We fit out cable ships. One customer's ship must now bury the cable it lays, and we need a towed subsea cable-laying plough for it.
We expect to order two a year for this ship and its sisters.

1. Cut a trench while the cable is laid, set from the ship between 100 mm and 1 m deep, and let the soil fall back over the cable.
2. Take cable of 17 to 150 mm, never bent tighter than 1500 mm radius. Repeaters 380 mm across and 3000 mm long, with a stiff housing of 1500 mm, must pass through.
3. On deck, the crew must be able to put the cable in or take it out without cutting it.
4. The ship pulls with a 46 mm wire, a two-leg bridle and 55 t shackles. The wire rises 15° from the plough. Working pull is 500 kN; nothing may yield at 800 kN.
5. Steer to either side, with the pull at up to 12° to the plough's heading.
6. Launch and recover on the same tow wire, hanging within 10° of level, with control of heading on the way down.
7. Work at 1500 m in sea water. One umbilical brings 15 kW at 2000 V, three-phase, and optical fibre. When the cabin's stop button cuts the power, everything must hold its place.
8. Buried stones must not wreck the cutting gear.
9. The operator must see the tow load, the cutting depth, the cable and the seabed ahead.
10. It belongs to the 14 t class. The launch frame lifts 20 t. Parked on deck it must fit in 12 m by 5 m, under 4.5 m.
11. The crew services it on deck with hand tools and standard spares.

This is a premium product: a lost day at sea costs more than a dearer part.

The maker is a heavy fabricator with machining, plate and section work, coating and assembly, and has foundries, forges, moulders, and hydraulic and electronics suppliers within reach.

---

**What the tow and the cable demand**

x runs forward and z up from the share's sole; sizes are in mm. Two loads govern. The tow gives 250 kN on each bridle leg, 400 kN at the limit, rising 15°. The plough's own weight, about 16 t by adding up the pieces, stands on two skids and two wheels. The cable sets the shape: a route with no bend under 1500, tall enough for a 380 body.

**Main choices**

| Question | Taken | Rejected | What settles it |
|---|---|---|---|
| Opening the soil | Disc and wedge share | Water jets | 15 kW moves only 21 L/s at 7 bar |
| Setting depth | Whole chassis sinks between skids and wheels | Share sliding in a sledge | 1 m of slide would put a moving joint in the cable route |
| Launch | Drawbar that swings up | Fixed tow eyes at the bow | Eyes 3 m ahead of the centre of mass hang the plough on its tail |
| Steering | Turning yoke | Steered skids | 500 kN × sin 12° = 104 kN; two skids at 50 kN and friction 0.5 give 50 |
| Bend over the share | Radius 2500 | Radius 1500 | A stiff 380 × 1500 body reaches 476 above the first, 524 above the second |

**Cutting a wedge and putting it back**

A 1500 disc cuts the sloping face of a soil wedge, a knife the upright face, and the point the floor. A 29° ramp lifts the wedge to port while the cable runs down a 200 slot behind. An auxiliary share, which can be raised, runs to port of the main share's tail.

The disc trails from a castor. Its cylinder is held at 140 bar, so it should ride over a stone at about 20 kN, an estimate to be tested.

**Sinking the chassis 1.1 m**

Each skid leg is 1520 long and swings 64°, which raises the skid by 1106. Stabiliser arms do the same for the wheels.

**Pulling low, lifting high**

The tow pins hang 995 below the yoke's centre and 745 ahead of it, outside the bellmouth. At 800 kN this puts 800 × (0.966 × 0.995 + 0.259 × 0.745) = 923 kN m on the king pin. Over bush centres 294 apart, plus half the pull, the lower bush takes about 3530 kN. On 220 × 180 that is 89 MPa, so the king pin gets graphite-plugged bushes rated at 100.

Swung up 105°, the drawbar brings the tow pins to x -12. Stopped upright, they would stand at x 735, well ahead of the centre of mass. A thruster on the rear beam holds the heading in mid-water.

**What each cylinder must hold**

Ten cylinders act straight on levers, without gearboxes. Figures are at 200 bar unless stated.

| Axis | Needs | Has |
|---|---|---|
| Leg, full cut | 80 kN × 1.47 m = 118 kN m | 402 kN × 0.69 m = 276 kN m |
| Drawbar in the tow | 500 kN × 0.873 m = 437 kN m | 1257 kN × 0.448 m = 563 kN m |
| Steering at 16°, equal legs | 483 × 0.745 × sin 16° = 99 kN m | 224 kN m |
| Stabiliser | about 30 kN on each wheel | gives way at 55 kN |
| Auxiliary share, lifting | at most 0.57 t at 2.1 m = 12 kN m | 50 kN m |
| Depressor, lifting | at most 0.24 t at 2.6 m = 6 kN m | 27 kN m |
| Disc, lifting | at most 0.58 t at 1.26 m = 7 kN m | 18 kN m |

At 800 kN the drawbar cylinders see 698 / 0.448 / 0.0628 = 248 bar; their overcentre valves hold to 320. Each drawbar pin then carries 779 kN from its cylinder and 386 from the tow. In double shear at 100 diameter that is about 75 MPa. A pull 12° aside adds 773 × sin 12° × 2.125 / 1.0 = 342 kN to one pin, which makes it about 96, against about 430 at yield.

In the lift the plough's weight pulls the raised drawbar forward with about 110 kN m; at 320 bar its cylinders hold 135. A jerk could open the valves and drop the tail, so a latch that a spring closes and the ship opens must hold the drawbar up.

**Pieces for two ploughs a year**

Patterns and dies would never pay at this volume, so the structure is cut plate and sawn section, welded.

| Pieces | Material | Process | What it asks of the shape |
|---|---|---|---|
| Share, knife, ramp, disc, skid soles, cable bend | Wear steel 450 HB | Plasma or laser cut, some rolled; edges ground | Flat or single-curved plates |
| Beam, drawbar, yoke, legs, arms | S355 | Cut plate, strips bent on the brake | Boxes; the links' side plates stand 15 proud for a fillet weld |
| Drawbar forks, starboard trough side, port trough collar | S690 | Cut plate | Welds no harder than 350 HV |
| Cross beams, tower, cages | S355 hollow section | Sawn, hoops bent | Closed lengths get a flood hole |
| Bosses, sleeves, hubs | S355 | Turned, bosses bored in line after welding | Stock left in the bore |
| Pivot pins | Stainless 420, 30 HRC | Turned, hardened, ground | Bolted flange stops turning |
| Pivot bushes | Phosphor bronze | Turned | Flange is the thrust washer |
| Hub caps | Stainless 316 | Turned | Not magnetic, so the field of the magnet in its pocket reaches the encoder |
| Electronics pod | 6061-T6, hard anodised | Turned | Thick round wall |

**Keeping 1500 m of sea out**

Almost everything floods or is full of oil, so it carries no pressure difference to speak of. Besides the bought instruments, the pod is the exception. At 15.1 MPa its 220 tube, bored to 190 at the seals, bears 15.1 × 2 × 110² / (110² − 95²) = 119 MPa, well under the alloy's yield of 240.

The 2000 V supply feeds the oil-filled motor directly, and a transformer feeds the pod. The larger pump gives 25 L/min, which is 8.3 kW at 200 bar. At 250 bar both pumps and the electronics would take about 18 kW with losses, more than the umbilical brings, so 250 is only a peak, at which the smaller pump must be unloaded; that leaves about 14.6 kW.

**Lines, bought parts and the operator's view**

Cylinders, power pack, valve packs, taper roller bearings, swivels, sensors and connectors are bought. Lines to the rear run under the trough's flares. Hoses pass plates through rubber-edged holes and cross pivots in free loops. Load pins in both tow arms, transducers in the cylinders, three cameras, two sonars and cable switches report over the fibre.

**Building it and opening it**

The share and beam are welded from the starboard side outward, so the inner seams are welded before the port plates close them in. Brackets, tower and bellmouth follow. Links are welded and bushed apart, then pinned on with their cylinders; drawbar and limbs come last.

Main pins have an M24 thread for a puller. To free a cable, the crew takes off the drawbar, the bellmouth's hood (twelve M12 bolts) and a gate in the port trough side (twelve M24 bolts). This is slow, but the trough side stays a full load path at sea.

**Check against the brief**

| Need | Verdict |
|---|---|
| Trench 100 mm to 1 m | Met in reach, 0 to 1106; how deep hard soil lets it go at 500 kN is to be tested |
| Soil falls back | To be tested in soil |
| Cable 17 to 150 | Met: the depressor's shoe stands 158 off the chute and lowers to 32, and the 10 left at each side of it is too narrow for a 17 cable |
| Bend radius 1500 | Met: 2500 on the bend; mouth and depressor are rolled to 1530 and held within 30 by a template, as 1500 would leave nothing for rolling error |
| Repeater | Missed as drawn: the housing's ends clear the rear cross beam by only about 5, and by nothing while it lies on the share switch's flap. The beam must go higher; how far, and how much that shortens the drawbar cylinders' lever in the lift, has to be worked out |
| Cable in and out uncut | Met, on deck only |
| 500 kN pull | To be tested: the drawbar's cylinders and pins hold it by the sums above; proof load to follow |
| No yield at 800 kN | To be tested: I expect about 340 MPa in the web by the knife's top corner, too near its yield of 355 for an estimate; a finer sum must settle before release whether that web has to be thicker. A few corners of the trough collars and drawbar forks may pass the yield of S355, so these forks and collars, one of which is part of the starboard trough side, are cut from S690 steel, with welds no harder than 350 HV, or hydrogen from the anodes' protection could crack them. Their weld toes are ground and, like that web, watched in the proof load |
| 55 t shackles | Met: the swivel's eye is 74, as such a shackle's pin is about 70 and would not enter an eye of 60 |
| Steering 12° | Missed as sized: the yoke turns 16°, but all the pull in one bridle leg can need 483 × 1.32 = 638 kN m, as the tow pin stands 1.32 m from the king pin's axis, and the cylinder has 224. A second one to port makes it at least 224 + 402 × 0.816 = 552, or 690 at the 250 bar peak; whether that also beats the king pin's friction is to be tested, and its hoses and its room over the castor have to be worked out |
| Hang within 10° | Missed as drawn: about 7° tail-down expected, but without the latch a jerk can drop the tail. The latch's hook, spring and release have to be worked out |
| Heading on the way down | To be tested: one thruster, which 25 L/min turn at only 625 rpm; its thrust at that speed has to be worked out against the turning force of a current |
| 1500 m | To be tested: the pod's tube is strong enough by stress; its caps and seals await a pressure test, and how long the frame's seven anodes last has to be worked out |
| 15 kW | Not shown: both pumps, 25 and 6.3 L/min, give 10.4 kW of oil at 200 bar; with losses and up to 1 kW for the electronics that takes about 10.4 / 0.85 / 0.9 + 1 = 14.6 kW. Both efficiencies are assumed: the suppliers' figures must confirm them, or the working pressure must come down. A larger pump of 36 L/min would move cylinders and thruster faster, but take 19.4 kW |
| Hold on power loss | Missed in part: overcentre valves hold legs, drawbar and auxiliary share; steering holds only 224 × 320 / 200 = 358 of the 638 kN m until it has its second cylinder; and disc, depressor and, above 55 kN, the wheels can be pushed up, by intent. Will the customer accept that? Locked, disc and wheels could break on a stone, and the depressor could overload a taut cable |
| Stones | To be tested: disc and wheels yield; the main share cannot, so the operator watches the load pins, and the tow winch must pay out by itself below 800 kN |
| Operator's view | To be tested: instruments cover all four, but stirred-up silt may blind the cameras |
| 14 t class | Missed: the target is 14.2 t, the pieces add up to about 16.2 t before weld metal, paint, hoses and the parts still to be added. Will the customer accept more than 2 t extra? |
| 20 t frame | To be tested: that sum leaves 3.8 t for weld metal, paint, hoses, the parts still to be added and trapped water |
| 12 × 5 × 4.5 m | Met with the drawbar down: at most 10.5 m, with skids and depressor up, by 4.4 m, and 3.97 m high |
| Deck service | Missed in part: bearings, seals and bolts are standard, but pins need a puller, heavy links a crane and worn share plates a welder. Point, knife and heel need bolted wear plates; how these are held with no bolt head in the soil's way, and where edges and sole then lie, has to be worked out |
| Cost | Not costed |

**Not yet drawn**

The model that follows lacks the latch, the higher cross beam, the second steering cylinder and the bolted wear plates.

- Its release waits for these four, the sums still owed above and the customer's two answers.
- The winch must be set, and shown to pay out in time, before the first tow.

design.py (build123d, millimetres) builds the pieces and their assembly, and ends with product, the parts list, where each made piece names the folder of its shop programs. Its other words: bodies: what moves as one, the first standing still; joins: how the copies of a body hold; joints: a tree, each at 0 in the pose drawn; stops: copies that meet at the end of a range; loops: pins that close a linkage; cables: drawn only; order: each copy with the way it comes from, and how far; show: about six seconds of the product at work; digs: goes into the ground; yearly: how many are made in a year; spec: the ratings, loads, sizes and flows of such a product; drives: what moves each axis. Part 1 of 7:

FILE: design.py
"""Towed subsea cable burial plough, 14 t class: disc, wedge share, two skids and two wheeled stabilisers."""

import math

from build123d import *


# x is forward, -y is starboard, z = 0 is the sole of the share. Pairs are (x, z) in the side view unless a comment says otherwise.
# An outline runs counter-clockwise; a corner (u, v, r) is the centre of an arc that the outline wraps.


def along(a, b, distance, aside=0):
    """The point that lies a distance from a toward b, and so far to the left of that line."""
    length = math.dist(a[:2], b[:2])
    u, v = (b[0] - a[0]) / length, (b[1] - a[1]) / length
    return a[0] + u * distance - v * aside, a[1] + v * distance + u * aside


def polar(centre, radius, angle):
    return centre[0] + radius * math.cos(math.radians(angle)), centre[1] + radius * math.sin(math.radians(angle))


def bearing(a, b):
    return math.degrees(math.atan2(b[1] - a[1], b[0] - a[0]))


def swung(point, centre, angle):
    return polar(centre, math.dist(point, centre), bearing(centre, point) + angle)


def turning(a, b, c):
    """Degrees by which the way a, b, c turns to the left at b."""
    return (bearing(b, c) - bearing(a, b) + 180) % 360 - 180


def on_line(a, b, x):
    return x, a[1] + (b[1] - a[1]) * (x - a[0]) / (b[0] - a[0])


def tangent(a, b):
    """Both ends of the straight edge from one corner of an outline to the next."""
    ra, rb = (*a, 0)[2], (*b, 0)[2]
    normal = bearing(a, b) + math.degrees(math.asin((ra - rb) / math.dist(a[:2], b[:2]))) - 90
    return polar(a, ra, normal), polar(b, rb, normal)


def shifted(path, aside):
    """The same path, so far to its left."""
    turns = [0, *(turning(*path[k - 1:k + 2]) for k in range(1, len(path) - 1))]
    points = [(*along(a, b, aside * math.tan(math.radians(turn / 2)), aside), *a[2:]) for a, b, turn in zip(path, path[1:], turns)]
    return [*points, along(path[-1], path[-2], 0, -aside)]


def flange(corners, thickness):
    """The middle line of a strip that is welded between two side plates, a weld's land inside their edge."""
    return shifted([tangent(*corners[:2])[0], *corners[1:-1], tangent(*corners[-2:])[1]], LAND + thickness / 2)


def trimmed(path, start, end=0):
    return [along(*path[:2], start), *path[1:-1], along(path[-1], path[-2], end)]


def lug_on(a, b, distance, thickness, lower=0):
    """Pin and outward direction of a lug that stands on the strip from a to b."""
    return along(a, b, distance, lower - thickness / 2 - LUG_HEIGHT), bearing(a, b) - 90


def rectangle(u0, v0, u1, v1, radius=0):
    return [(u0 + radius, v0 + radius, radius), (u1 - radius, v0 + radius, radius), (u1 - radius, v1 - radius, radius), (u0 + radius, v1 - radius, radius)]


def sniped(y, low, top, height=40):
    """An upright rib on a side plate, in (y, z), with both ends cut back."""
    return [(y, low), (y + height, low + height), (y + height, top - height), (y, top)]


def grid(centre, du, dv):
    return [(centre[0] + i * du / 2, centre[1] + j * dv / 2) for i in SIDES for j in SIDES]


def ring(diameter, count, start=0):
    return [polar((0, 0), diameter / 2, start + 360 * k / count) for k in range(count)]


SIDES = (-1, 1)  # starboard, port

# Stock plate and welding
T5, T6, T8, T10, T13, T19, T25, T32 = 4.76, 6.35, 7.94, 9.53, 12.7, 19.05, 25.4, 31.75
BEND_RADIUS, NOTCH_RADIUS = 40, 60
LAND = 15
WELD_GAP = 0.1  # a plate is drawn and cut closed round its boss or tube; the fitter dresses the hole to a root gap of 1
PITCH = {3: 0.5, 4: 0.7, 6: 1, 8: 1.25, 10: 1.5, 12: 1.75, 16: 2, 20: 2.5, 24: 3}  # ISO 261 coarse threads
TAP_DEPTH, KEEPER_TAP, PULLER_TAP = 24, 32, 36  # of the blind M12, M20 and M24 holes
CLEARANCE = {3: 3.4, 4: 4.5, 6: 6.6, 8: 9, 10: 11, 12: 13.5, 16: 17.5, 20: 22}  # ISO 273 medium holes

# Main pivots: a flanged pin in two bosses, and a sleeve with two flanged bushes on the link
PIN_D, PIN_PLAY, PIN_HEAD_D, PIN_HEAD, PIN_PCD, PULLER = 80, 0.25, 140, 12, 114, 24
BOSS_D, BOSS_LENGTH = 150, 60
SLEEVE_D, SLEEVE_LENGTH = 140, 240
BUSH_D, BUSH_LENGTH, BUSH_FLANGE_D, BUSH_FLANGE, BUSH_GRIP = 100, 80, 130, 6, 0.09
END_PLAY, SEAT_STEP, RUN_OUT = 1, 6, 4
FORK_GAP = SLEEVE_LENGTH + 2 * (BUSH_FLANGE + END_PLAY)
FORK_WIDTH = FORK_GAP + 2 * BOSS_LENGTH
FORK_INSIDE = 300
FORK_PLATE_Y = (FORK_INSIDE + T19) / 2
LINK_WIDTH = 200
BOSS_HOLE, SLEEVE_HOLE = BOSS_D + 2 * WELD_GAP, SLEEVE_D + 2 * WELD_GAP

# The drawbar's pivots are built alike, for 1200 kN each at the 800 kN pull
BAR_PIN_D, BAR_HEAD_D, BAR_PCD, BAR_BOSS_D, BAR_SLEEVE_D = 100, 160, 134, 180, 170
BAR_BUSH_D, BAR_BUSH_LENGTH, BAR_FLANGE_D = 120, 70, 150

# Cylinder eyes: a flanged pin in two lugs
EYE_PIN_D, EYE_HEAD_D, EYE_HEAD, EYE_PCD = 60, 110, 10, 86
EYE_D, EYE_WIDTH, EYE_NECK = 110, 60, 105
EYE_BUSH_D = 70  # ISO 4379 bush 60 x 70 x 60
LUG_HEIGHT, LUG_BASE, LUG_RADIUS = 110, 200, 65
LUG_Y = EYE_WIDTH / 2 + END_PLAY + T25 / 2
EYE_FORK_WIDTH = 2 * LUG_Y + T25
SWITCH_REACH, SWITCH_COVER, SWITCH_GAP = 140, 8, 5  # a down switch looks at the edge of its link, and lets go within 7 degrees
LUG = [(0, 0, LUG_RADIUS), (-LUG_BASE / 2, -LUG_HEIGHT), (LUG_BASE / 2, -LUG_HEIGHT)]

# The eyes of the leg, drawbar and steering cylinders are heavier: their bushes bear 70 MPa at 500 kN
HEAVY_PIN_D, HEAVY_HEAD_D, HEAVY_PCD, HEAVY_EYE_D, HEAVY_WIDTH = 90, 140, 116, 160, 80
HEAVY_BUSH_D = 105  # ISO 4379 bush 90 x 105 x 80
HEAVY_BASE, HEAVY_RADIUS = 240, 90
HEAVY_LUG_Y = HEAVY_WIDTH / 2 + END_PLAY + T25 / 2
HEAVY_FORK_WIDTH = 2 * HEAVY_LUG_Y + T25
HEAVY_LUG = [(0, 0, HEAVY_RADIUS), (-HEAVY_BASE / 2, -LUG_HEIGHT), (HEAVY_BASE / 2, -LUG_HEIGHT)]

# Cable route: along the trough, over the bend, down the chute and out under the depressor
# A cable goes in and out without a free end: on deck the drawbar is unpinned, the bellmouth's hood unbolted, and the gate in the port trough side opened.
SLOT, CABLE_BEND, OVER_BEND, CHUTE_ANGLE = 200, 1530, 2500, 45  # mouth and depressor are rolled 30 over the cable's least radius, for rolling error; the wide bend on the beam lets a repeater's stiff housing, 380 by 1500, pass under the rear cross beam
TROUGH_Z = 1950
BEND_CORNER = (-1620, TROUGH_Z)
BEND_X = BEND_CORNER[0] + OVER_BEND * math.tan(math.radians(CHUTE_ANGLE / 2))
BEND_CENTRE = (BEND_X, TROUGH_Z - OVER_BEND)
CHUTE_SEAM, CHUTE_END = polar(BEND_CORNER, 1100, 180 + CHUTE_ANGLE), polar(BEND_CORNER, 2720, 180 + CHUTE_ANGLE)
FLOOR_SEAM = (-300, TROUGH_Z)

# Cross beams; sections are (width, height, wall) or (diameter, wall)
CROSS_BEAM = (300, 300, 12.5)
FRONT_BEAM, REAR_BEAM = (2270, 1800), (-2020, 2280)
FRONT_AFT_X, FRONT_FORE_X = FRONT_BEAM[0] - CROSS_BEAM[0] / 2, FRONT_BEAM[0] + CROSS_BEAM[0] / 2
REAR_AFT_X, REAR_FORE_X = REAR_BEAM[0] - CROSS_BEAM[0] / 2, REAR_BEAM[0] + CROSS_BEAM[0] / 2
REAR_LOW_Z, REAR_TOP_Z = REAR_BEAM[1] - CROSS_BEAM[1] / 2, REAR_BEAM[1] + CROSS_BEAM[1] / 2
LEG_Y, STABILISER_Y = 1600, 1210
FRONT_HALF, REAR_HALF = LEG_Y - FORK_INSIDE / 2 - T19, STABILISER_Y - FORK_INSIDE / 2 - T19
STUB, STUB_AT, STUB_END = (350, 250, 16), (175, 1750), 700  # the drawbar's beam, which passes through both webs
STUB_AFT_X, STUB_FORE_X, STUB_TOP_Z = STUB_AT[0] - STUB[0] / 2, STUB_AT[0] + STUB[0] / 2, STUB_AT[1] + STUB[1] / 2
STUB_DIAPHRAGM = [size - 2 * (STUB[2] + WELD_GAP) for size in STUB[:2]]
LIFT_POINT, LIFT_RADIUS = (270, 2320, 54), 65  # emergency lift shackle, over the centre of mass
FORK_AFT_X = LIFT_POINT[0] - LIFT_RADIUS

# Share
SHARE_TOP, SHARE_FRONT, SHARE_TAIL, SHARE_RAIL_Z = 1160, -2000, -4250, 1245
KNIFE_X, KNIFE_BACK_X, KNIFE_BEVEL, EDGE_LAND = -1315, -1560, 20, 2
POINT, RAMP_ANGLE = (-890, EDGE_LAND), 29
RAMP_END = polar(POINT, 1600, 180 - RAMP_ANGLE)
RAMP_UNDERSIDE = shifted([POINT, RAMP_END], T25)
SHARE_Y = (SLOT + T19) / 2
SHARE_HALF = SLOT / 2 + T19
RAMP_STEP = math.dist(RAMP_UNDERSIDE[0], on_line(*RAMP_UNDERSIDE, SHARE_FRONT))
RAMP = [(0, -190), (150, -190), (1600, -520), (1600, -SHARE_HALF), (RAMP_STEP, -SHARE_HALF), (RAMP_STEP, SHARE_HALF), (0, SHARE_HALF)]  # up the slope, and to starboard
POINT_CHEEK = [(SHARE_FRONT, 0), (-965, 0), on_line(*RAMP_UNDERSIDE, -965), on_line(*RAMP_UNDERSIDE, SHARE_FRONT)]
KNIFE = [(KNIFE_X, SHARE_TOP), (KNIFE_BACK_X, SHARE_TOP), on_line(POINT, RAMP_END, KNIFE_BACK_X), on_line(POINT, RAMP_END, KNIFE_X)]
KNIFE_BACK = [(KNIFE_BACK_X, SHARE_TOP), (SHARE_FRONT, SHARE_TOP), on_line(POINT, RAMP_END, SHARE_FRONT), on_line(POINT, RAMP_END, KNIFE_BACK_X)]
CHEEK_FROM, CHEEK_TO = (-1450, T25 - SHARE_HALF), (SHARE_FRONT, SLOT / 2 + 4)  # in plan
CHEEK_LENGTH = math.dist(CHEEK_FROM, CHEEK_TO)
KNIFE_CHEEK = [(0, SHARE_TOP), (0, on_line(POINT, RAMP_END, CHEEK_FROM[0])[1]), (CHEEK_LENGTH, on_line(POINT, RAMP_END, SHARE_FRONT)[1]), (CHEEK_LENGTH, SHARE_TOP)]
STARBOARD_SHARE_SIDE = [(SHARE_FRONT, 0), (SHARE_FRONT, SHARE_TOP), (-2600, SHARE_TOP), (-2685, SHARE_RAIL_Z), (SHARE_TAIL, SHARE_RAIL_Z), (SHARE_TAIL + 120, 120, 120)]
PORT_SHARE_SIDE = [(SHARE_FRONT, 0), (SHARE_FRONT, SHARE_TOP), (-2650, SHARE_TOP), (-3480, 330), (SHARE_TAIL, 330), (SHARE_TAIL + 120, 120, 120)]  # low, so that a repeater rides over it
SHARE_RAIL, SHARE_RAIL_LENGTH = (60, 100, 6), 1560
HEEL = rectangle(-3480, -SLOT / 2, -1000, SLOT / 2)  # in plan
CHUTE = shifted([CHUTE_SEAM, CHUTE_END], T13 / 2)
CABLE_BEND_PATH = shifted([FLOOR_SEAM, (*BEND_CORNER, OVER_BEND - T13), CHUTE_SEAM], T13 / 2)
TROUGH_FLOOR = shifted([(FRONT_AFT_X, TROUGH_Z), FLOOR_SEAM], T13 / 2)

# Beam: a flooded box under a flared trough. Its long plates are butt-welded from lengths that the cutting table takes
WEB_Y, WEB_OUTSIDE, WEB_TOP = (SLOT + T13) / 2, SLOT / 2 + T13, TROUGH_Z + LAND
KEEL_KNEE, KEEL_TOP = (KNIFE_X, SHARE_TOP), (1000, 1650)
KEEL_SEAM = on_line(KEEL_KNEE, KEEL_TOP, -80)
BEND_FLARES, BEND_FLARE_TURN = 4, 10  # flat flares carry the trough's sides round the bend
BEND_FLARE_SPREAD = math.tan(math.radians(BEND_FLARE_TURN / 2))
WEB_CROWN = [(BEND_X, WEB_TOP), *[polar(BEND_CENTRE, (OVER_BEND + LAND) * math.hypot(1, BEND_FLARE_SPREAD), 90 + (k + 1) * BEND_FLARE_TURN) for k in range(BEND_FLARES)]]
WEB_TAIL = (-2560, 1250)
AFT_WEB = [KEEL_KNEE, KEEL_SEAM, (KEEL_SEAM[0], WEB_TOP), *WEB_CROWN, WEB_TAIL, (WEB_TAIL[0], SHARE_TOP)]
FORE_WEB = [KEEL_SEAM, KEEL_TOP, (FRONT_AFT_X, KEEL_TOP[1]), (FRONT_AFT_X, WEB_TOP), (KEEL_SEAM[0], WEB_TOP)]
FLOOD_HOLES = [(-1340, 1550, 110), (-445, 1550, 110)]
WEB_ANODE = (-920, 1470)
SERVICE_HOLE = (1940, 1790, 200)
AFT_KEEL = shifted([(-2340, SHARE_TOP), KEEL_KNEE, KEEL_SEAM], T25 / 2)  # as thick as the fore keel: it backs the web where the knife pulls on it
FORE_KEEL = shifted([KEEL_SEAM, KEEL_TOP, (FRONT_AFT_X, KEEL_TOP[1])], T25 / 2)
BULKHEAD = rectangle(-SLOT / 2, KEEL_TOP[1] + T25, SLOT / 2, TROUGH_Z - T13)  # (y, z)
TROUGH_HALF, TROUGH_TOP = 350, 2195
FLARE_Y = TROUGH_HALF - T19 - T6 / 2
FLARE = [(WEB_Y, WEB_TOP), (WEB_Y, 2010, 16), (FLARE_Y, 2140, 16), (FLARE_Y, TROUGH_TOP)]  # (y, z)
BEND_FLARE = [(WEB_OUTSIDE + T5 / 2, -30), (WEB_OUTSIDE + T5 / 2, 18, 12), (FLARE_Y - 3, 188)]  # (y, height over the floor); a 380 repeater lies on the floor between them
FLARE_LENGTH = (FRONT_AFT_X - BEND_X) / 2
SPLICE_X, SPLICE_HALF = 1790, 500  # a strap below and two gussets above carry the front cross beam's twist into the beam
BEAM_STRAP = [(SPLICE_X, -WEB_OUTSIDE), (FRONT_AFT_X, -SPLICE_HALF), (FRONT_FORE_X - 40, -SPLICE_HALF), (FRONT_FORE_X - 40, SPLICE_HALF), (FRONT_AFT_X, SPLICE_HALF), (SPLICE_X, WEB_OUTSIDE)]  # in plan
BEAM_GUSSET, BEAM_GUSSET_Z = [(SPLICE_X, WEB_OUTSIDE), (FRONT_AFT_X, WEB_OUTSIDE), (FRONT_AFT_X, SPLICE_HALF), (SPLICE_X, WEB_OUTSIDE + 20)], 1915  # in plan
COLLAR, COLLAR_INSET = 100, 2 * CROSS_BEAM[2]
COLLAR_LOW = REAR_LOW_Z + COLLAR_INSET - COLLAR
KNEE_X, KNEE_INSIDE, KNEE_TIP_Z = (REAR_BEAM[0] + 100, REAR_BEAM[0] - 100), 330, 1900
KNEE_OUTER = [(WEB_OUTSIDE, 1175), (420, 1300), (REAR_HALF, KNEE_TIP_Z), (REAR_HALF, REAR_LOW_Z), (TROUGH_HALF, REAR_LOW_Z), (TROUGH_HALF, COLLAR_LOW), (KNEE_INSIDE, COLLAR_LOW)]  # (y, z); each knee also backs the stabiliser's bracket
FORE_KNEE, KNEE = [*KNEE_OUTER, (KNEE_INSIDE, 1720), (WEB_OUTSIDE, 1510)], [*KNEE_OUTER, (KNEE_INSIDE, 1590), (WEB_OUTSIDE, 1365)]
PORT_KNEE = [(TROUGH_HALF, COLLAR_LOW + LAND), *KNEE_OUTER[2:5]]  # the lifted wedge, whose top is at 1790 here, passes under it
KNEE_ANODE = (820, 2020)  # (y, z)
GUIDE_SKEW = 23  # a plate from the knee to the rail leads a repeater to port, past the share's high side
GUIDE_TO = (SHARE_TAIL + SHARE_RAIL_LENGTH + T13 * math.sin(math.radians(GUIDE_SKEW)), -SLOT / 2)  # in plan
GUIDE_FROM = on_line(GUIDE_TO, polar(GUIDE_TO, 1, -GUIDE_SKEW), KNEE_X[1] - T13 / 2)
REPEATER_GUIDE = [(0, 1670), (math.dist(GUIDE_FROM, GUIDE_TO), SHARE_RAIL_Z), (math.dist(GUIDE_FROM, GUIDE_TO), 1520), (0, 1900)]  # along it, and z
TROUGH_RIB_X = -1550  # it carries the port trough side from the web, ahead of where the wedge rises
TROUGH_RIB = [(WEB_OUTSIDE, 1490), (TROUGH_HALF - T19, 1720), (TROUGH_HALF - T19, 1935), (WEB_OUTSIDE + 20, 1765), (WEB_OUTSIDE + 20, 1710), (WEB_OUTSIDE, 1710)]  # (y, z)
AFT_BULKHEAD = rectangle(-SLOT / 2, SHARE_TOP + T25, SLOT / 2, 1730)  # (y, z); it backs that rib
KNIFE_BULKHEAD_X = -1410  # a second one stands over the knife, and shares its pull between both webs
# The trough's sides tie the drawbar cylinders' thrust back to the drawbar's forks, and the rear cross beam passes through a collar of each
BEAM_COLLAR = [(REAR_FORE_X + 40, REAR_TOP_Z + COLLAR), (REAR_AFT_X + COLLAR_INSET, REAR_TOP_Z - COLLAR_INSET, COLLAR), (REAR_AFT_X + COLLAR_INSET, REAR_LOW_Z + COLLAR_INSET, COLLAR)]
TROUGH_NOSE = [(STUB_AFT_X, 1660), (FORK_AFT_X, 1660), (FORK_AFT_X, TROUGH_TOP), (-400, TROUGH_TOP)]
TROUGH_SIDE = [(KNEE_X[0] + T13 / 2, 1865), *TROUGH_NOSE, (-1450, 2400), *BEAM_COLLAR, (KNEE_X[0] + T13 / 2, COLLAR_LOW)]
GATE_X, GATE_GAP, GATE_DEPTH, GATE_PITCH, GATE_EDGE, GATE_HOLE = -1465, 320, 240, 70, 50, 24.5  # the gap in the port side, and the two links that bridge it on close bolts
GATE_LOW, GATE_TOP, GATE_AFT, GATE_FORE = REAR_BEAM[1] - GATE_DEPTH / 2, REAR_BEAM[1] + GATE_DEPTH / 2, GATE_X - GATE_GAP / 2, GATE_X + GATE_GAP / 2
GATE_BOLTS = [p for k in range(3) for p in grid((GATE_X, REAR_BEAM[1]), GATE_GAP + 2 * (GATE_EDGE + k * GATE_PITCH), GATE_DEPTH - 2 * GATE_EDGE)]
GATE_LINK = rectangle(GATE_AFT - 2 * (GATE_EDGE + GATE_PITCH), GATE_LOW, GATE_FORE + 2 * (GATE_EDGE + GATE_PITCH), GATE_TOP, 30)
TROUGH_COLLAR = [(GATE_AFT, GATE_LOW), (GATE_AFT, GATE_TOP + 30), *BEAM_COLLAR, (REAR_FORE_X + 40, COLLAR_LOW)]
PORT_TROUGH_SIDE = [(TROUGH_RIB_X - 30, TROUGH_RIB[1][1] - LAND), *TROUGH_NOSE, (GATE_LINK[1][0], GATE_TOP), (GATE_FORE, GATE_TOP), (GATE_FORE, 2110), (TROUGH_RIB_X - 30, TROUGH_RIB[2][1] + LAND)]
SHELF = flange([on_line(*TROUGH_SIDE[:2], x) for x in (-1100, -55)], T6)
SHELF_WIDTH = TROUGH_HALF - T19 - WEB_OUTSIDE

# Side boxes
BOX_INNER, BOX_OUTER, BOX_LOW, BOX_TOP, BOX_AFT = 1250, 2050, 1745, 2590, 165
BOX_RAIL = (80, 40, 3)
BOX_FACE_Y, BOX_RAIL_Y = BOX_OUTER - BOX_RAIL[1], BOX_OUTER - BOX_RAIL[1] / 2
BOX_DEPTH = BOX_FACE_Y - T10 - BOX_INNER - T6
BOX_Y = BOX_INNER + T6 + BOX_DEPTH / 2
BOX_FLOOR_Z = BOX_LOW + T6
BOX_FOOT_X, BOX_LEAN = 2025, 8.5


def box_front(z, back=0):
    """A point on the leaning front of a side box, or so far behind it."""
    return BOX_FOOT_X + (z - BOX_LOW) * math.tan(math.radians(BOX_LEAN)) - back, z


BOX_SIDE = [(BOX_AFT, BOX_LOW), box_front(BOX_LOW), box_front(BOX_TOP), (BOX_AFT, BOX_TOP)]
BOX_WINDOW = [(320, 1900, 30), (*box_front(1900, 155), 30), (*box_front(2435, 155), 30), (320, 2435, 30)]
BOX_PORTS = [(x, 2380, 300) for x in (500, 1250, 1850)]
BOX_FLOOR = rectangle(BOX_AFT + T6, -BOX_DEPTH / 2, BOX_FOOT_X - T10, BOX_DEPTH / 2)
BOX_DRAIN, PORT_BOX_DRAIN = (290, 0, 120), (1250, 100, 120)
BOX_ROOF = shifted([box_front(BOX_TOP, T10 + 1), (BOX_AFT + T6, BOX_TOP)], T5 / 2)
BOX_REAR = shifted([(BOX_AFT, BOX_TOP), (BOX_AFT, BOX_LOW)], T6 / 2)
ARCH_FOOT, ARCH_TOP = 675, 2150  # the port box's floor rises aft, over the lifted disc
PORT_BOX_BACK = [(ARCH_FOOT, BOX_LOW), *BOX_SIDE[1:], (BOX_AFT, ARCH_TOP)]
PORT_BOX_REAR = shifted([(BOX_AFT, BOX_TOP), (BOX_AFT, ARCH_TOP, 16), (ARCH_FOOT, BOX_LOW)], T6 / 2)
PORT_BOX_FLOOR = rectangle(along(*PORT_BOX_REAR[:0:-1], 0, -T6 / 2)[0], -BOX_DEPTH / 2, BOX_FOOT_X - T10, BOX_DEPTH / 2)
BOX_FRONT = rectangle(0, -BOX_DEPTH / 2, math.dist(box_front(BOX_LOW), box_front(BOX_TOP - 2)), BOX_DEPTH / 2)  # up its slope, and inboard
LEG_HOSE_Z = 2515
LEG_HOSE_HOLE = (math.dist(box_front(BOX_LOW), box_front(LEG_HOSE_Z - 10)), BOX_Y - LEG_Y, 130)
RAIL_LOW_Z, RAIL_TOP_Z = BOX_LOW + BOX_RAIL[0] / 2, BOX_TOP - BOX_RAIL[0] / 2
POST_LOW_Z, POST_TOP_Z = BOX_LOW + BOX_RAIL[0], BOX_TOP - BOX_RAIL[0]
DOOR_LOW, DOOR_TOP, DOOR_SPLIT, DOOR_GAP = POST_LOW_Z + 8, POST_TOP_Z - 8, 1098, 24
AFT_DOOR = rectangle(BOX_AFT + 88, DOOR_LOW, DOOR_SPLIT - DOOR_GAP / 2, DOOR_TOP, 5)
FORE_DOOR = [(DOOR_SPLIT + DOOR_GAP / 2, DOOR_LOW), box_front(DOOR_LOW, 90), box_front(DOOR_TOP, 90), (DOOR_SPLIT + DOOR_GAP / 2, DOOR_TOP)]
HAND_HOLE_D, HAND_BAR, HAND_Z = 150, 28, 2160
AFT_HANDS, FORE_HANDS = (460, 910), (1305, 1900)
AFT_DOOR_BOLTS, FORE_DOOR_BOLTS = grid((670, (BOX_LOW + BOX_TOP) / 2), 700, 634), grid((1525, (BOX_LOW + BOX_TOP) / 2), 700, 634)
OUTRIGGER, OUTRIGGER_X = (200, 300, 8), 1660

# Skid legs and skids
LEG_PIVOT, SKID_PIN, LEG_RAM_BASE, LEG_RANGE = (2270, 1750), (2570, 260), (2610, 2350), 64
LEG_SPACERS, SPACER = [(2310, 2040), (2310, 2400)], (168, 10)
LEG_BRACKET = [(2100, 1630), (2440, 1630), (2490, 1815), (2785, 2110), (2785, 2575), box_front(2575), box_front(1950)]
GUSSET = [(FRONT_HALF, TROUGH_Z), (FRONT_HALF, 2400), (FRONT_HALF - 30, 2400), (1100, TROUGH_Z + 30), (1100, TROUGH_Z)]  # (y, z)
BRACKET_RIB = sniped(LEG_Y + FORK_INSIDE / 2 + T19, 2150, 2450)
LEG = [(*LEG_PIVOT, 170), (1995, 1650), (2245, 1180), (*SKID_PIN, 115), (2476, 1180)]
LEG_HOLE = (2300, 1435, 100)
LEG_BACK, LEG_FRONT = flange(LEG[:4], T10), flange([*LEG[3:], LEG[0]], T25)
LEG_EYE = lug_on(*LEG_FRONT[:2], 130, T25)
SKID_WIDTH, SKID_TAIL, SKID_SEAM, SKID_CORNER, NOSE_ANGLE, NOSE_LENGTH = 800, 1430, 3500, (3800, 0), 48, 520
SKID_RAIL, SKID_RAIL_BEND = (80, 50, 5), 240
SKID_TIP = polar(SKID_CORNER, NOSE_LENGTH, NOSE_ANGLE)
SKID_SOLE = rectangle(SKID_TAIL, -SKID_WIDTH / 2, SKID_SEAM, SKID_WIDTH / 2)
SKID_NOSE = shifted([(SKID_SEAM, 0), (*SKID_CORNER, SKID_RAIL_BEND + SKID_RAIL[0] / 2), SKID_TIP], T10 / 2)
SKID_RAIL_PATH = shifted([(SKID_TAIL, 0), SKID_CORNER, SKID_TIP], T10 + SKID_RAIL[0] / 2)
SKID_HEEL = (150, 80)  # a solid bar across the tail balances the long nose, so that a free skid hangs with its nose a little up
SKID_LUG = [(*SKID_PIN, 115), (2380, 215), (2260, 165), (2150, 85), (SKID_TAIL + SKID_HEEL[0], 70), (SKID_TAIL + SKID_HEEL[0], T10), (3480, T10), (3480, 70), (3080, 100), (2745, 375, 55)]
SKID_RIB_X, SKID_RIB_HEIGHT = (1900, 3200), 60
SKID_RIB = rectangle(FORK_INSIDE / 2 + T19, T10, SKID_WIDTH / 2 - SKID_RAIL[1], T10 + SKID_RIB_HEIGHT)
SKID_RANGE, STOP_BAR, STOP_REACH = (-LEG_RANGE - 12, 15), 60, 270  # two bars from lug to lug stop the skid: the leg's back lies down on one, and its toe on the other
ANKLE_R, TOE_REACH, TOE_HEIGHT = LEG[3][2], STOP_REACH + STOP_BAR / 2, 50
LEG_TOE = [swung((SKID_PIN[0] + TOE_REACH, SKID_PIN[1] - ANKLE_R + rise), SKID_PIN, SKID_RANGE[1]) for rise in (0, TOE_HEIGHT)]
LEG_SIDE = [*LEG[:4], *LEG_TOE, along(*tangent(*LEG[3:5]), 90), LEG[4]]
LEG_SOLE = flange([LEG[3], LEG_TOE[0]], T19)
STOP_TILT = bearing(*tangent(*LEG[2:4])) - SKID_RANGE[0]
SKID_STOPS = [(swung((SKID_PIN[0] + way * STOP_REACH, SKID_PIN[1] - ANKLE_R - STOP_BAR / 2), SKID_PIN, tilt), tilt) for way, tilt in zip(SIDES, (STOP_TILT, 0))]

# Stabilisers and their wheels
STABILISER_PIVOT, WHEEL_HUB, STABILISER_RAM_BASE, STABILISER_RANGE = (-1985, 1790), (-3550, 530), (-2260, 2380), 35
STABILISER_SPACER = (-2030, 2020)
STABILISER_BRACKET = [(*STABILISER_PIVOT, 125), (-1720, 2020), (-1845, 2455), (*STABILISER_RAM_BASE, 110), (-2230, 2000)]
ARM = [(*STABILISER_PIVOT, 110), (-2160, 1560), (-3070, 660), (*WHEEL_HUB, 115), (-3090, 290), (-1940, 1545)]
ARM_HOLE = (-2840, 750, 100)
ARM_TOP, ARM_BOTTOM = trimmed(flange(ARM[:4], T25), 20), flange([*ARM[3:], ARM[0]], T10)
STABILISER_EYE = lug_on(*ARM_TOP[1:3], 1130, T25)
WHEEL_D, WHEEL_WIDTH, WHEEL_Y, WHEEL_RING, WHEEL_SPOKES, SPOKE_WIDTH = 2 * WHEEL_HUB[1], 550, 1925, 55, 6, 100

# The hub of both wheels and of the disc, along its axis from the inner end
HUB_D, HUB_LENGTH, HUB_FLANGE_D, HUB_FACE, HUB_FLANGE, HUB_PCD, HUB_BOLTS = 180, 205, 300, 65, 25, 250, 6
BEARING_BORE, BEARING_D, BEARING_WIDTH, CONE_WIDTH = 80, 140, 28.25, 26  # ISO 355 taper roller bearing 30216
CUP_SEATS, HUB_THROAT = (45, 125), 126
HUB_BORE, JOURNAL = BEARING_D - 0.09, BEARING_BORE - 0.02  # the turning cups are tight; the standing cones slide (g6), and the nut clamps them to a spacer that sets their play
SEAL_LAND, SEAL_D, SEAL_WIDTH, SEAL_GRIP = 110, 150, 13, 0.3  # cassette seal 110 x 150, whose lips run on its own hard sleeve
AXLE_TUBE, AXLE_COLLAR, AXLE_SPIGOT_D, AXLE_SPIGOT, AXLE_END, AXLE_BORE = (139.7, 20), -45, 96, -95, 172, 17.5  # the spigot enters any hot-finished bore; the jig centres it
AXLE_FILLET = 2.4  # at the cone's seat, just under the cone's own radius
NUT_THREAD, NUT_PITCH, NUT_D, NUT_WIDTH, RELIEF_D, RELIEF = 75, 2, 98, 18, 72, (149, 153)  # on the thread of DIN 981 KM15; the nut is locked from its face
CAP_THICK, CAP_SPIGOT, CAP_PCD, CAP_PLAY = 14, 16, 160, 0.1
CAP_COMPENSATOR, CAP_PLUGS = (-27, -27), [(45, -20), (-20, 45)]  # the hub is filled with oil by one plug and bled by the other; the compensator holds it just above sea pressure
PORT_THREAD, PORT_PITCH = 12, 1.5  # ISO 9974 port
CORD, GROOVE_DEPTH, GROOVE_WIDTH, GROOVE_LEAD = 4, 3, 5.6, 4  # ISO 3601 piston groove, whose ring is stretched 2 to 3 per cent
RING_MOUTH, RING_RAMP = 4, 5.5  # the bore's lead-in of 20 degrees
MAGNET_D, MAGNET_THICK = 10, 3
WHEEL_HUB_Y = WHEEL_Y - HUB_FACE - T19 / 2
AXLE_TUBE_Y = STABILISER_Y - LINK_WIDTH / 2 - 20

# Disc: it trails from a castor, and stands swung to port. Pairs are in the castor's own side view
CASTOR, CASTOR_Z, CASTOR_SWING, CASTOR_RANGE = (1330, 340), FRONT_BEAM[1], -28, 32  # in plan
DISC_PIVOT, DISC_KNUCKLE, DISC_RANGE = (-290, 1560), (-1330, 850), 28  # right up it cuts 440 deep at the share's full cut, with its hub 60 over the seabed
DISC_D, DISC_TILT, DISC_BEVEL, DISC_LAND, DISC_HOLES, DISC_HOLE_D, DISC_HOLE_PCD, DISC_TUBE_LENGTH = 1500, 35, 12, 4, 8, 110, 1100, 100
CASTOR_FORK = [(*CASTOR, 115), (OUTRIGGER_X - 100, CASTOR[1] - 150), (OUTRIGGER_X + 60, CASTOR[1] - 150), (OUTRIGGER_X + 60, CASTOR[1] + 150), (OUTRIGGER_X - 100, CASTOR[1] + 150)]
CASTOR_STOP, HORN_R, HORN_LEVER, CASTOR_TAIL = (150, 260), 40, 300, -270  # a pad across the outrigger's face stops the decks' horns, and one on the web stops the cheek
OUTRIGGER_STOP = (OUTRIGGER_X - OUTRIGGER[0] / 2 - T32, CASTOR[1] + HORN_LEVER)  # in plan, on the pad's face
CHEEK_AT_STOP = [swung((CASTOR[0] + x, CASTOR[1] - FORK_INSIDE / 2 - T19), CASTOR, CASTOR_SWING + CASTOR_RANGE)[::-1] for x in (0, CASTOR_TAIL)]  # (y, x)
WEB_STOP_X = on_line(*CHEEK_AT_STOP, WEB_OUTSIDE + T32)[1] + CASTOR_STOP[0] / 2
CASTOR_HORN = swung((OUTRIGGER_STOP[0] - HORN_R - CASTOR[0], HORN_LEVER), (0, 0), -CASTOR_SWING)
CASTOR_DECK = [(CASTOR_TAIL, FORK_INSIDE / 2), (CASTOR_TAIL, -FORK_INSIDE / 2), (-90, -FORK_INSIDE / 2), (0, 0, 120), (*CASTOR_HORN, HORN_R), (-90, FORK_INSIDE / 2)]  # in plan
CASTOR_DECK_Z = 70
CASTOR_CHEEK = [(*DISC_PIVOT, 115), (-100, 1700), (-100, 1900), (-325, 1900), (-425, 1850), (-310, 1690)]
CASTOR_SEAT = [(-392, 1852), (-272, 1682)]
DISC_RAM_BASE = lug_on(*CASTOR_SEAT, 104, T19)
DISC_ARM = [(*DISC_PIVOT, 100), along(DISC_PIVOT, DISC_KNUCKLE, 1090), (*DISC_KNUCKLE, 110)]  # its waist and low lugs let the cylinder pass under the drawbar's beam
DISC_ARM_TOP, DISC_ARM_BOTTOM = trimmed(flange(DISC_ARM, T25), 45), trimmed(flange(DISC_ARM[::-2], T25), 0, 45)
DISC_LEAD_HOLES = [(*DISC_KNUCKLE, 60), (*along(DISC_PIVOT, DISC_KNUCKLE, 260), 40)]
LOW_LUG_DROP = 35
LOW_LUG = [LUG[0], *[(u, v + LOW_LUG_DROP) for u, v in LUG[1:]]]
DISC_EYE = lug_on(*DISC_ARM_TOP[:2], 910, T25, LOW_LUG_DROP)

# Drawbar: two arched arms and a forked nose. It passes upright by 15 degrees, which brings the swivels over the centre of mass
DRAWBAR_PIVOT, DRAWBAR_Y, DRAWBAR_WIDTH, DRAWBAR_RANGE = (600, 1860), 500, 220, 105
KING_X, KING_Z, STEER_RANGE = 2725, 2720, 16
KING_D, KING_PLAY, KING_SLEEVE_D, KING_SLEEVE_LENGTH, KING_BOSS_D, KING_BOSS_LENGTH = 220, 0.3, 310, 460, 298, 55
KING_BUSH_D, KING_BUSH_LENGTH, KING_FLANGE_D, KING_FLANGE = 240, 173, 280, 7
V_RING_HEIGHT, V_RING_BODY, V_RING_LIP, V_RING_PRESS = 6.5, 5.5, 1, 0.3  # V-ring VL-275, stretched on each bush's flange: its lip is 10.5 off its back when free, and 7 to 9 as the yoke floats
KING_GAP = KING_SLEEVE_LENGTH + 2 * (KING_FLANGE + END_PLAY)
KING_LENGTH = KING_GAP + 2 * KING_BOSS_LENGTH
KEEPER, KEEPER_PCD, KING_PCD, KING_LEAD_IN, KEEPER_PLAY = (100, 560), 260, 120, 0.4, 0.5  # the keeper lies in a slot across the pin's head and between four chocks, which take the bushes' drag of 36 kN m
CHOCK, CHOCK_LENGTH = 50, 100
NOSE_LOW, NOSE_TOP, NOSE_AFT, NOSE_FORE = KING_Z - 242, KING_Z + 242, 2130, 2330
DRAWBAR_HALF, DRAWBAR_INSIDE = DRAWBAR_Y + DRAWBAR_WIDTH / 2, DRAWBAR_WIDTH - 2 * T19
DRAWBAR_ARM = [(*DRAWBAR_PIVOT, 130), (2060, NOSE_LOW), (NOSE_FORE, NOSE_LOW), (NOSE_FORE, NOSE_TOP), (NOSE_AFT, NOSE_TOP), (1330, 2660), (1110, 2335)]  # its neck bears 300 MPa at the 800 kN pull
DRAWBAR_BOTTOM, DRAWBAR_TOP = flange(DRAWBAR_ARM[:3], T25), flange([*DRAWBAR_ARM[3:], DRAWBAR_ARM[0]], T25)
DRAWBAR_EYE_AT = 200  # along the top strip
DRAWBAR_EYE = lug_on(*DRAWBAR_TOP[-2:], DRAWBAR_EYE_AT, T25)
DRAWBAR_RAM_BASE, RAM_PAD = ((REAR_FORE_X + T25 + LUG_HEIGHT, REAR_BEAM[1]), 0), (250, 240)
DRAWBAR_RIB, RIB_SPREAD = (200, DRAWBAR_INSIDE), 105  # under the ends of the lugs, and behind the steering cylinder's
DRAWBAR_SWITCH = along(*tangent(*DRAWBAR_ARM[:2]), SWITCH_REACH, SWITCH_COVER)
DRAWBAR_FORK = [(*DRAWBAR_PIVOT, 140), (*DRAWBAR_SWITCH, 40), (*LIFT_POINT[:2], LIFT_RADIUS), (FORK_AFT_X, STUB_TOP_Z), (STUB_FORE_X, STUB_TOP_Z), (STUB_FORE_X, DRAWBAR_PIVOT[1] - 190)]
NOSE_PLATE = [(KING_X, 0, 240), (NOSE_FORE + 30, DRAWBAR_HALF + LAND), (NOSE_AFT, DRAWBAR_HALF + LAND), (NOSE_AFT, -DRAWBAR_HALF - LAND), (NOSE_FORE + 30, -DRAWBAR_HALF - LAND)]  # in plan
NOSE_AFT_WEB = rectangle(DRAWBAR_WIDTH - DRAWBAR_HALF, NOSE_LOW, DRAWBAR_HALF - DRAWBAR_WIDTH, NOSE_TOP)  # (y, z)
NOSE_FORE_WEB = rectangle(-DRAWBAR_HALF, NOSE_LOW, DRAWBAR_HALF, NOSE_TOP)  # (y, z)
NOSE_RIB, NOSE_RIB_Y = rectangle(NOSE_FORE + T13, NOSE_LOW, 2470, NOSE_TOP), 140  # between the nose plates, as far as the yoke's swing allows

# Steering yoke: a beam on the king pin, with a tow arm down each side of the bellmouth
YOKE_LOW, YOKE_TOP, YOKE_WIDTH, YOKE_HALF, TOW_OUTSIDE, TOW_PIN = 2510, 2850, 380, 1020, 1150, (3470, 1725)
YOKE_AFT, YOKE_FORE = KING_X - YOKE_WIDTH / 2, KING_X + YOKE_WIDTH / 2
HAUNCH_ROOT, HAUNCH_TIP, HAUNCH_LOW = (YOKE_FORE - LAND, 730), (3325, YOKE_HALF), 2050  # in plan; a closed wedge boxes each tow arm into the yoke, and takes the bridle's pull to the side
HAUNCH_EDGE = [along(HAUNCH_ROOT, HAUNCH_TIP, reach, -T13 - LAND) for reach in (0, 100)]
YOKE_END = [on_line(*HAUNCH_EDGE, YOKE_FORE), on_line(*HAUNCH_EDGE, HAUNCH_TIP[0] + LAND), (HAUNCH_TIP[0] + LAND, YOKE_HALF), (YOKE_AFT, YOKE_HALF)]
YOKE_FLANGE = rectangle(YOKE_AFT, -YOKE_HALF, YOKE_FORE, YOKE_HALF)
YOKE_DECK = [*[(x, -y) for x, y in YOKE_END[::-1]], *YOKE_END]
HAUNCH_SLOPE = [(YOKE_FORE, YOKE_LOW), (HAUNCH_TIP[0] + LAND, HAUNCH_LOW)]
HAUNCH_DRAIN = (450, 2200, 20)
HAUNCH_SOLE = [(0, YOKE_HALF), (0, YOKE_END[0][1]), (math.dist(*HAUNCH_SLOPE), YOKE_END[1][1]), (math.dist(*HAUNCH_SLOPE), YOKE_HALF)]  # down its slope, and y
HAUNCH_WEB = [(math.dist(HAUNCH_ROOT, on_line(HAUNCH_ROOT, HAUNCH_TIP, x)), z) for x, z in (
    (HAUNCH_ROOT[0], YOKE_TOP - T25), (HAUNCH_ROOT[0], YOKE_LOW + T25), (YOKE_FORE, YOKE_LOW + T25), HAUNCH_SLOPE[0], on_line(*HAUNCH_SLOPE, HAUNCH_TIP[0]), (HAUNCH_TIP[0], YOKE_TOP - T25))]  # along it, and z
YOKE_WEB = rectangle(-YOKE_HALF, YOKE_LOW + T25, YOKE_HALF, YOKE_TOP - T25)
YOKE_WEB_X = YOKE_WIDTH / 2 - LAND - T19 / 2
YOKE_RIB = rectangle(KING_X - YOKE_WEB_X + T19 / 2, YOKE_LOW + T25, KING_X + YOKE_WEB_X - T19 / 2, YOKE_TOP - T25)  # it backs the haunch
TOW_AFT, TOW_STEP, TOW_SEAT_X = YOKE_AFT - LAND, (3180, 2640), 3330
TOW_FRONT = [(TOW_STEP[0], 1830), (TOW_SEAT_X, 1830), (TOW_SEAT_X, 1630), (3380, 1590), (3620, 1530), (3735, 1640), (3735, 1950), (3785, 2040), (3785, 2660), (3340, 2660), (3340, YOKE_TOP + LAND), (TOW_AFT, YOKE_TOP + LAND)]
TOW_PLATE = [*TOW_FRONT, (TOW_AFT, YOKE_LOW - LAND), (TOW_STEP[0], 2100)]
TOW_COVER = [*TOW_FRONT, (TOW_AFT, TOW_STEP[1]), TOW_STEP]
TOW_HOLES = [(3515, 2560, 95), (3515, 2340, 95), (3450, 1945, 95)]
TOW_GAP = TOW_OUTSIDE - T13 - YOKE_HALF - T25
TOW_Y = YOKE_HALF + T25 + TOW_GAP / 2
TOW_TOP_STRIP, TOW_AFT_STRIP = flange([(3785, 2060), *TOW_FRONT[8:]], T10), flange([*TOW_COVER[-2:], TOW_FRONT[0]], T10)
TOW_JAW_STRIP = [(TOW_STEP[0] + LAND + T10, 1852), (3400, 1852), (3785 - LAND - T10 - 4, 2075)]
TOW_RIB = [(HAUNCH_TIP[0], TOW_JAW_STRIP[0][1] + T13 / 2), (HAUNCH_TIP[0], 2648)]
COVER_RIB, COVER_RIB_X = sniped(TOW_OUTSIDE, 1900, 2640), 3360
TOW_SEAT = rectangle(YOKE_HALF, TOW_PIN[1] - 85, TOW_OUTSIDE, TOW_PIN[1] + 85)  # (y, z)
LINK_THICK, LINK_DEPTH, LINK_LENGTH, YAW_PIN_D, YAW_TONGUE, YAW_RANGE = 88, 130, 370, 50, 60, 20  # the link pitches on the load pin, and the swivel yaws on the link, after its bridle leg
YAW_THROAT, SWIVEL_D, SWIVEL_BODY, SWIVEL_LENGTH = LINK_THICK / 2 + 2, 130, 75, 240
SWIVEL_DROOP, SWIVEL_RANGE, TOW_ANGLE = -30, 60, 15  # the wire rises in the tow, and falls 22 degrees from the raised drawbar in the lift
TOW_STOP_D = 40
CAM_THROW, TOW_PROBE, PROBE_PITCH = 10, (24, 68), 1.5  # each link's heel is a cam, whose gap to the angle sensor's probe closes from 12 to 2 as the wire rises
TOW_STOPS = [swung((TOW_PIN[0] + 130, TOW_PIN[1] + way * (LINK_DEPTH + TOW_STOP_D) / 2), TOW_PIN, angle) for way, angle in zip(SIDES, (SWIVEL_DROOP, SWIVEL_DROOP + SWIVEL_RANGE))]
TOW_FORK_WIDTH = LINK_THICK + 2 * (END_PLAY + BOSS_LENGTH)
STEER_Z, STEER_SEAT_X, STEER_INSIDE = 2400, YOKE_FORE - LAND - T25 / 2, 730  # the cylinder works on a seat that hangs under the yoke
STEER_BASE, STEER_EYE = (1440, -DRAWBAR_HALF - LUG_HEIGHT), (STEER_SEAT_X - T25 / 2 - LUG_HEIGHT, -885)  # in plan
STEER_SEAT = rectangle(-YOKE_HALF, STEER_Z - 90, -STEER_INSIDE, YOKE_LOW)  # (y, z)
STEER_GUSSET = [(STEER_SEAT_X - T25 / 2, STEER_Z - 90), (STEER_SEAT_X - T25 / 2, YOKE_LOW), (KING_X - YOKE_WEB_X, YOKE_LOW), (KING_X - YOKE_WEB_X, YOKE_LOW - 30)]

# Bellmouth and its two feelers. It takes the cable from 90 degrees above, 25 below and 33 aside, on a radius 30 over the cable's least
MOUTH_HALF, MOUTH_LIP_X, MOUTH_FRONT, MOUTH_TOP, MOUTH_HEIGHT = 600, 3200, 3900, 2700, 430
MOUTH_SIDE = [(FRONT_FORE_X, 1675), (MOUTH_FRONT - 80, 1760, 80), (MOUTH_FRONT, MOUTH_TOP), (3470, MOUTH_TOP), (3110, 2500), (2820, 2420), (2510, 2405), (FRONT_FORE_X, 1975)]
HOOD_CHEEK = [*MOUTH_SIDE[2:7], (2510, 2300), (2840, 2310), (3160, 2400), (3500, 2590), (MOUTH_FRONT, 2590)]  # roof, horn, deck and cage lift off as one hood
HOOD_BOLTS = [(2560, 2340), (2820, 2350), (3100, 2425), (3350, 2550), (3600, 2640), (3850, 2640)]
MOUTH_HOLES, MOUTH_ANODE = [(3080, 2170, 130), (3270, 2170, 130)], (2800, 1810)
MOUTH_FLOOR = rectangle(FRONT_FORE_X, -MOUTH_HALF, MOUTH_LIP_X, MOUTH_HALF)


def rolled(start, straight, angle, radius, tail=60):
    """The middle line of a plate that runs forward, and then turns through an angle on that inside radius."""
    lead = (radius + T6 / 2) * math.tan(math.radians(abs(angle) / 2))
    corner = (start[0] + straight + lead, start[1])
    return [start, (*corner, radius), polar(corner, lead + tail, angle)]


MOUTH_LIP = rolled((MOUTH_LIP_X, TROUGH_Z - T6 / 2), 10, -25, CABLE_BEND - T6, 30)
ROOF_X, ROOF_Z, ROOF_TURN, SEAM_LEAD = 2590, TROUGH_Z + MOUTH_HEIGHT, 37, 5
ROOF_TAIL = 10  # behind the throat the roof curves up again by this angle, so that a taut cable leaves it on the curve, down toward the bend
MOUTH_ROOF = [(*swung(p[:2], (ROOF_X, ROOF_Z + CABLE_BEND), -ROOF_TAIL), *p[2:]) for p in rolled((ROOF_X - SEAM_LEAD, ROOF_Z + T6 / 2), SEAM_LEAD, ROOF_TAIL + ROOF_TURN, CABLE_BEND - T6, SEAM_LEAD)]
HORN_WIDTH, HORN_CHEEK, HORN_CHEEK_Y = 300, 45, 135  # the horn carries the roof's curve on through deck and cage, between two cheeks
HORN = [(*swung(p[:2], MOUTH_ROOF[-1], ROOF_TURN), *p[2:]) for p in rolled(MOUTH_ROOF[-1], SEAM_LEAD, 90 - ROOF_TURN, CABLE_BEND - T6, SEAM_LEAD)]
HORN_CENTRE = along(*HORN[:2], SEAM_LEAD, CABLE_BEND - T6 / 2)
GUIDE_ANGLE = 33
GUIDE_TAIL = (MOUTH_HALF - FLARE_Y - (CABLE_BEND + T6 / 2) * (1 - math.cos(math.radians(GUIDE_ANGLE))) - T6 / 2 * math.cos(math.radians(GUIDE_ANGLE))) / math.sin(math.radians(GUIDE_ANGLE))
MOUTH_GUIDE = rolled((FRONT_AFT_X, FLARE_Y), 900, GUIDE_ANGLE, CABLE_BEND, GUIDE_TAIL)  # in plan
THROAT_LENGTH, THROAT_INSIDE = 440, SLOT / 2  # a ramp on each side gathers the cable from the mouth's floor into the flared trough
THROAT_EDGE = [(THROAT_INSIDE + T6, FLARE[1][1] - 4), (FLARE_Y - T6 / 2, FLARE[2][1] - 4)]  # (y, z), where its underside meets the flare
THROAT_RUN = THROAT_LENGTH * (THROAT_EDGE[0][1] - TROUGH_Z) / (THROAT_EDGE[1][1] - TROUGH_Z)
THROAT_CORNERS = [Vector(FRONT_AFT_X, *THROAT_EDGE[0]), Vector(FRONT_AFT_X + THROAT_RUN, THROAT_EDGE[0][0], TROUGH_Z), Vector(FRONT_AFT_X + THROAT_LENGTH, THROAT_EDGE[1][0], TROUGH_Z), Vector(FRONT_AFT_X, *THROAT_EDGE[1])]
THROAT_PLANE = Plane(THROAT_CORNERS[0], x_dir=THROAT_CORNERS[1] - THROAT_CORNERS[0], z_dir=(THROAT_CORNERS[1] - THROAT_CORNERS[0]).cross(THROAT_CORNERS[3] - THROAT_CORNERS[0]))
THROAT_RAMP = [tuple(THROAT_PLANE.to_local_coords(corner))[:2] for corner in THROAT_CORNERS]
THROAT_CHEEK = [(FRONT_AFT_X, TROUGH_Z), (FRONT_AFT_X + THROAT_RUN, TROUGH_Z), (FRONT_AFT_X, THROAT_EDGE[0][1])]

def notched(x0, y0, x1, y1, z):
    """A level plate whose underside is at z, with a notch in its front edge for the horn and its cable."""
    back = HORN_CENTRE[0] + math.sqrt((CABLE_BEND - T6) ** 2 - (HORN_CENTRE[1] - z) ** 2)
    notch = [(back - 2, HORN_WIDTH / 2), (back + 100, HORN_WIDTH / 2), (x1, HORN_WIDTH / 2 + 20)]
    return [(x0, y0), (x1, y0), *[(x, -y) for x, y in notch[::-1]], *notch, (x1, y1), (x0, y1)]


MOUTH_DECK = notched(3400, -MOUTH_HALF - T10 - LAND, MOUTH_FRONT + 25, MOUTH_HALF + T10 + LAND, MOUTH_TOP)
FEELER_PIVOT, FEELER_REACH, FEELER_SHUT, FEELER_RANGE, FEELER_TUBE, FEELER_HEIGHT, FEELER_SQUARE = (3100, 385), 500, 223, 34, (30, 2), 450, 12  # each tube sweeps close under the roof, and lies back on the guide
FEELER_NECK, FEELER_SCREWS = 24, ring(56, 2)  # the two screws set the sensor's zero
FEELER_Z = TROUGH_Z - 30

# Depressor
DEPRESSOR_PIVOT, DEPRESSOR_RAM_BASE, DEPRESSOR_RANGE, DEPRESSOR_WIDTH = (-2560, 2000), (-2560, 3330), 55, 180
DEPRESSOR_DIP = 5  # drawn set for a 150 cable; its transducer sets it lower for a thinner one, down to 32 off the chute
SHOE_CENTRE, SHOE_START, SHOE_BACKED = (-4252, 1705), -DEPRESSOR_DIP - 1, 6  # the shoe runs on behind the side plates until it rises again, even at full dip, so that the cable leaves it on the curve
SHOE_LEAD = (CABLE_BEND - T13) * math.tan(math.radians((CHUTE_ANGLE - SHOE_START) / 2))
SHOE_CORNER = polar(polar(SHOE_CENTRE, CABLE_BEND - T13, SHOE_START - 90), SHOE_LEAD, SHOE_START)
SHOE_TOE, SHOE_HEAD = polar(SHOE_CORNER, -SHOE_LEAD - 20, SHOE_START), polar(SHOE_CORNER, SHOE_LEAD + 700, CHUTE_ANGLE)
SHOE = shifted([SHOE_TOE, (*SHOE_CORNER, CABLE_BEND - T13), SHOE_HEAD], -T13 / 2)
DEPRESSOR_TOE = polar(polar(SHOE_CENTRE, CABLE_BEND - T13, SHOE_BACKED - 90), -SEAM_LEAD, SHOE_BACKED)
DEPRESSOR = [(*DEPRESSOR_PIVOT, 100), (-3230, 1000), (DEPRESSOR_TOE[0] + 25, 380), DEPRESSOR_TOE, (*SHOE_CENTRE, CABLE_BEND - T13), SHOE_HEAD]
DEPRESSOR_BACK, DEPRESSOR_FRONT = trimmed(flange(DEPRESSOR[:3], T19), 30), flange([along(SHOE_HEAD, DEPRESSOR_PIVOT, 20), DEPRESSOR[0]], T10)
DEPRESSOR_EYE = lug_on(*DEPRESSOR_BACK[:2], 220, T19)
DEPRESSOR_SWITCH = along(*tangent(*DEPRESSOR[:2]), SWITCH_REACH, -SWITCH_COVER)  # behind the link, out of a repeater's way; the link covers it as it lifts
DEPRESSOR_FORK = [(*DEPRESSOR_PIVOT, 115), (REAR_AFT_X, REAR_LOW_Z + 25), (REAR_AFT_X, REAR_TOP_Z - 25), (*DEPRESSOR_PIVOT, 115), (*DEPRESSOR_SWITCH, 40)]

# Auxiliary share, on the port side
AUX_PIVOT, AUX_RAM_BASE, AUX_Y, AUX_WIDTH, AUX_RANGE, AUX_SEAM = (-2700, 2050), (-2620, 2730), 385, 130, 60, 1075
AUX_UPPER = [(*AUX_PIVOT, 150), (-2910, 2245), (-4750, 2310), (-4665, 1220), (-4475, AUX_SEAM), (-2920, AUX_SEAM)]
AUX_LOWER = [AUX_UPPER[5], AUX_UPPER[4], (-3820, 430), (-2660, 430)]  # raised, its blade clears the seabed at full cut
AUX_TOP, AUX_FRONT = flange(AUX_UPPER[1:3], T10), flange([AUX_UPPER[5], AUX_UPPER[0]], T10)
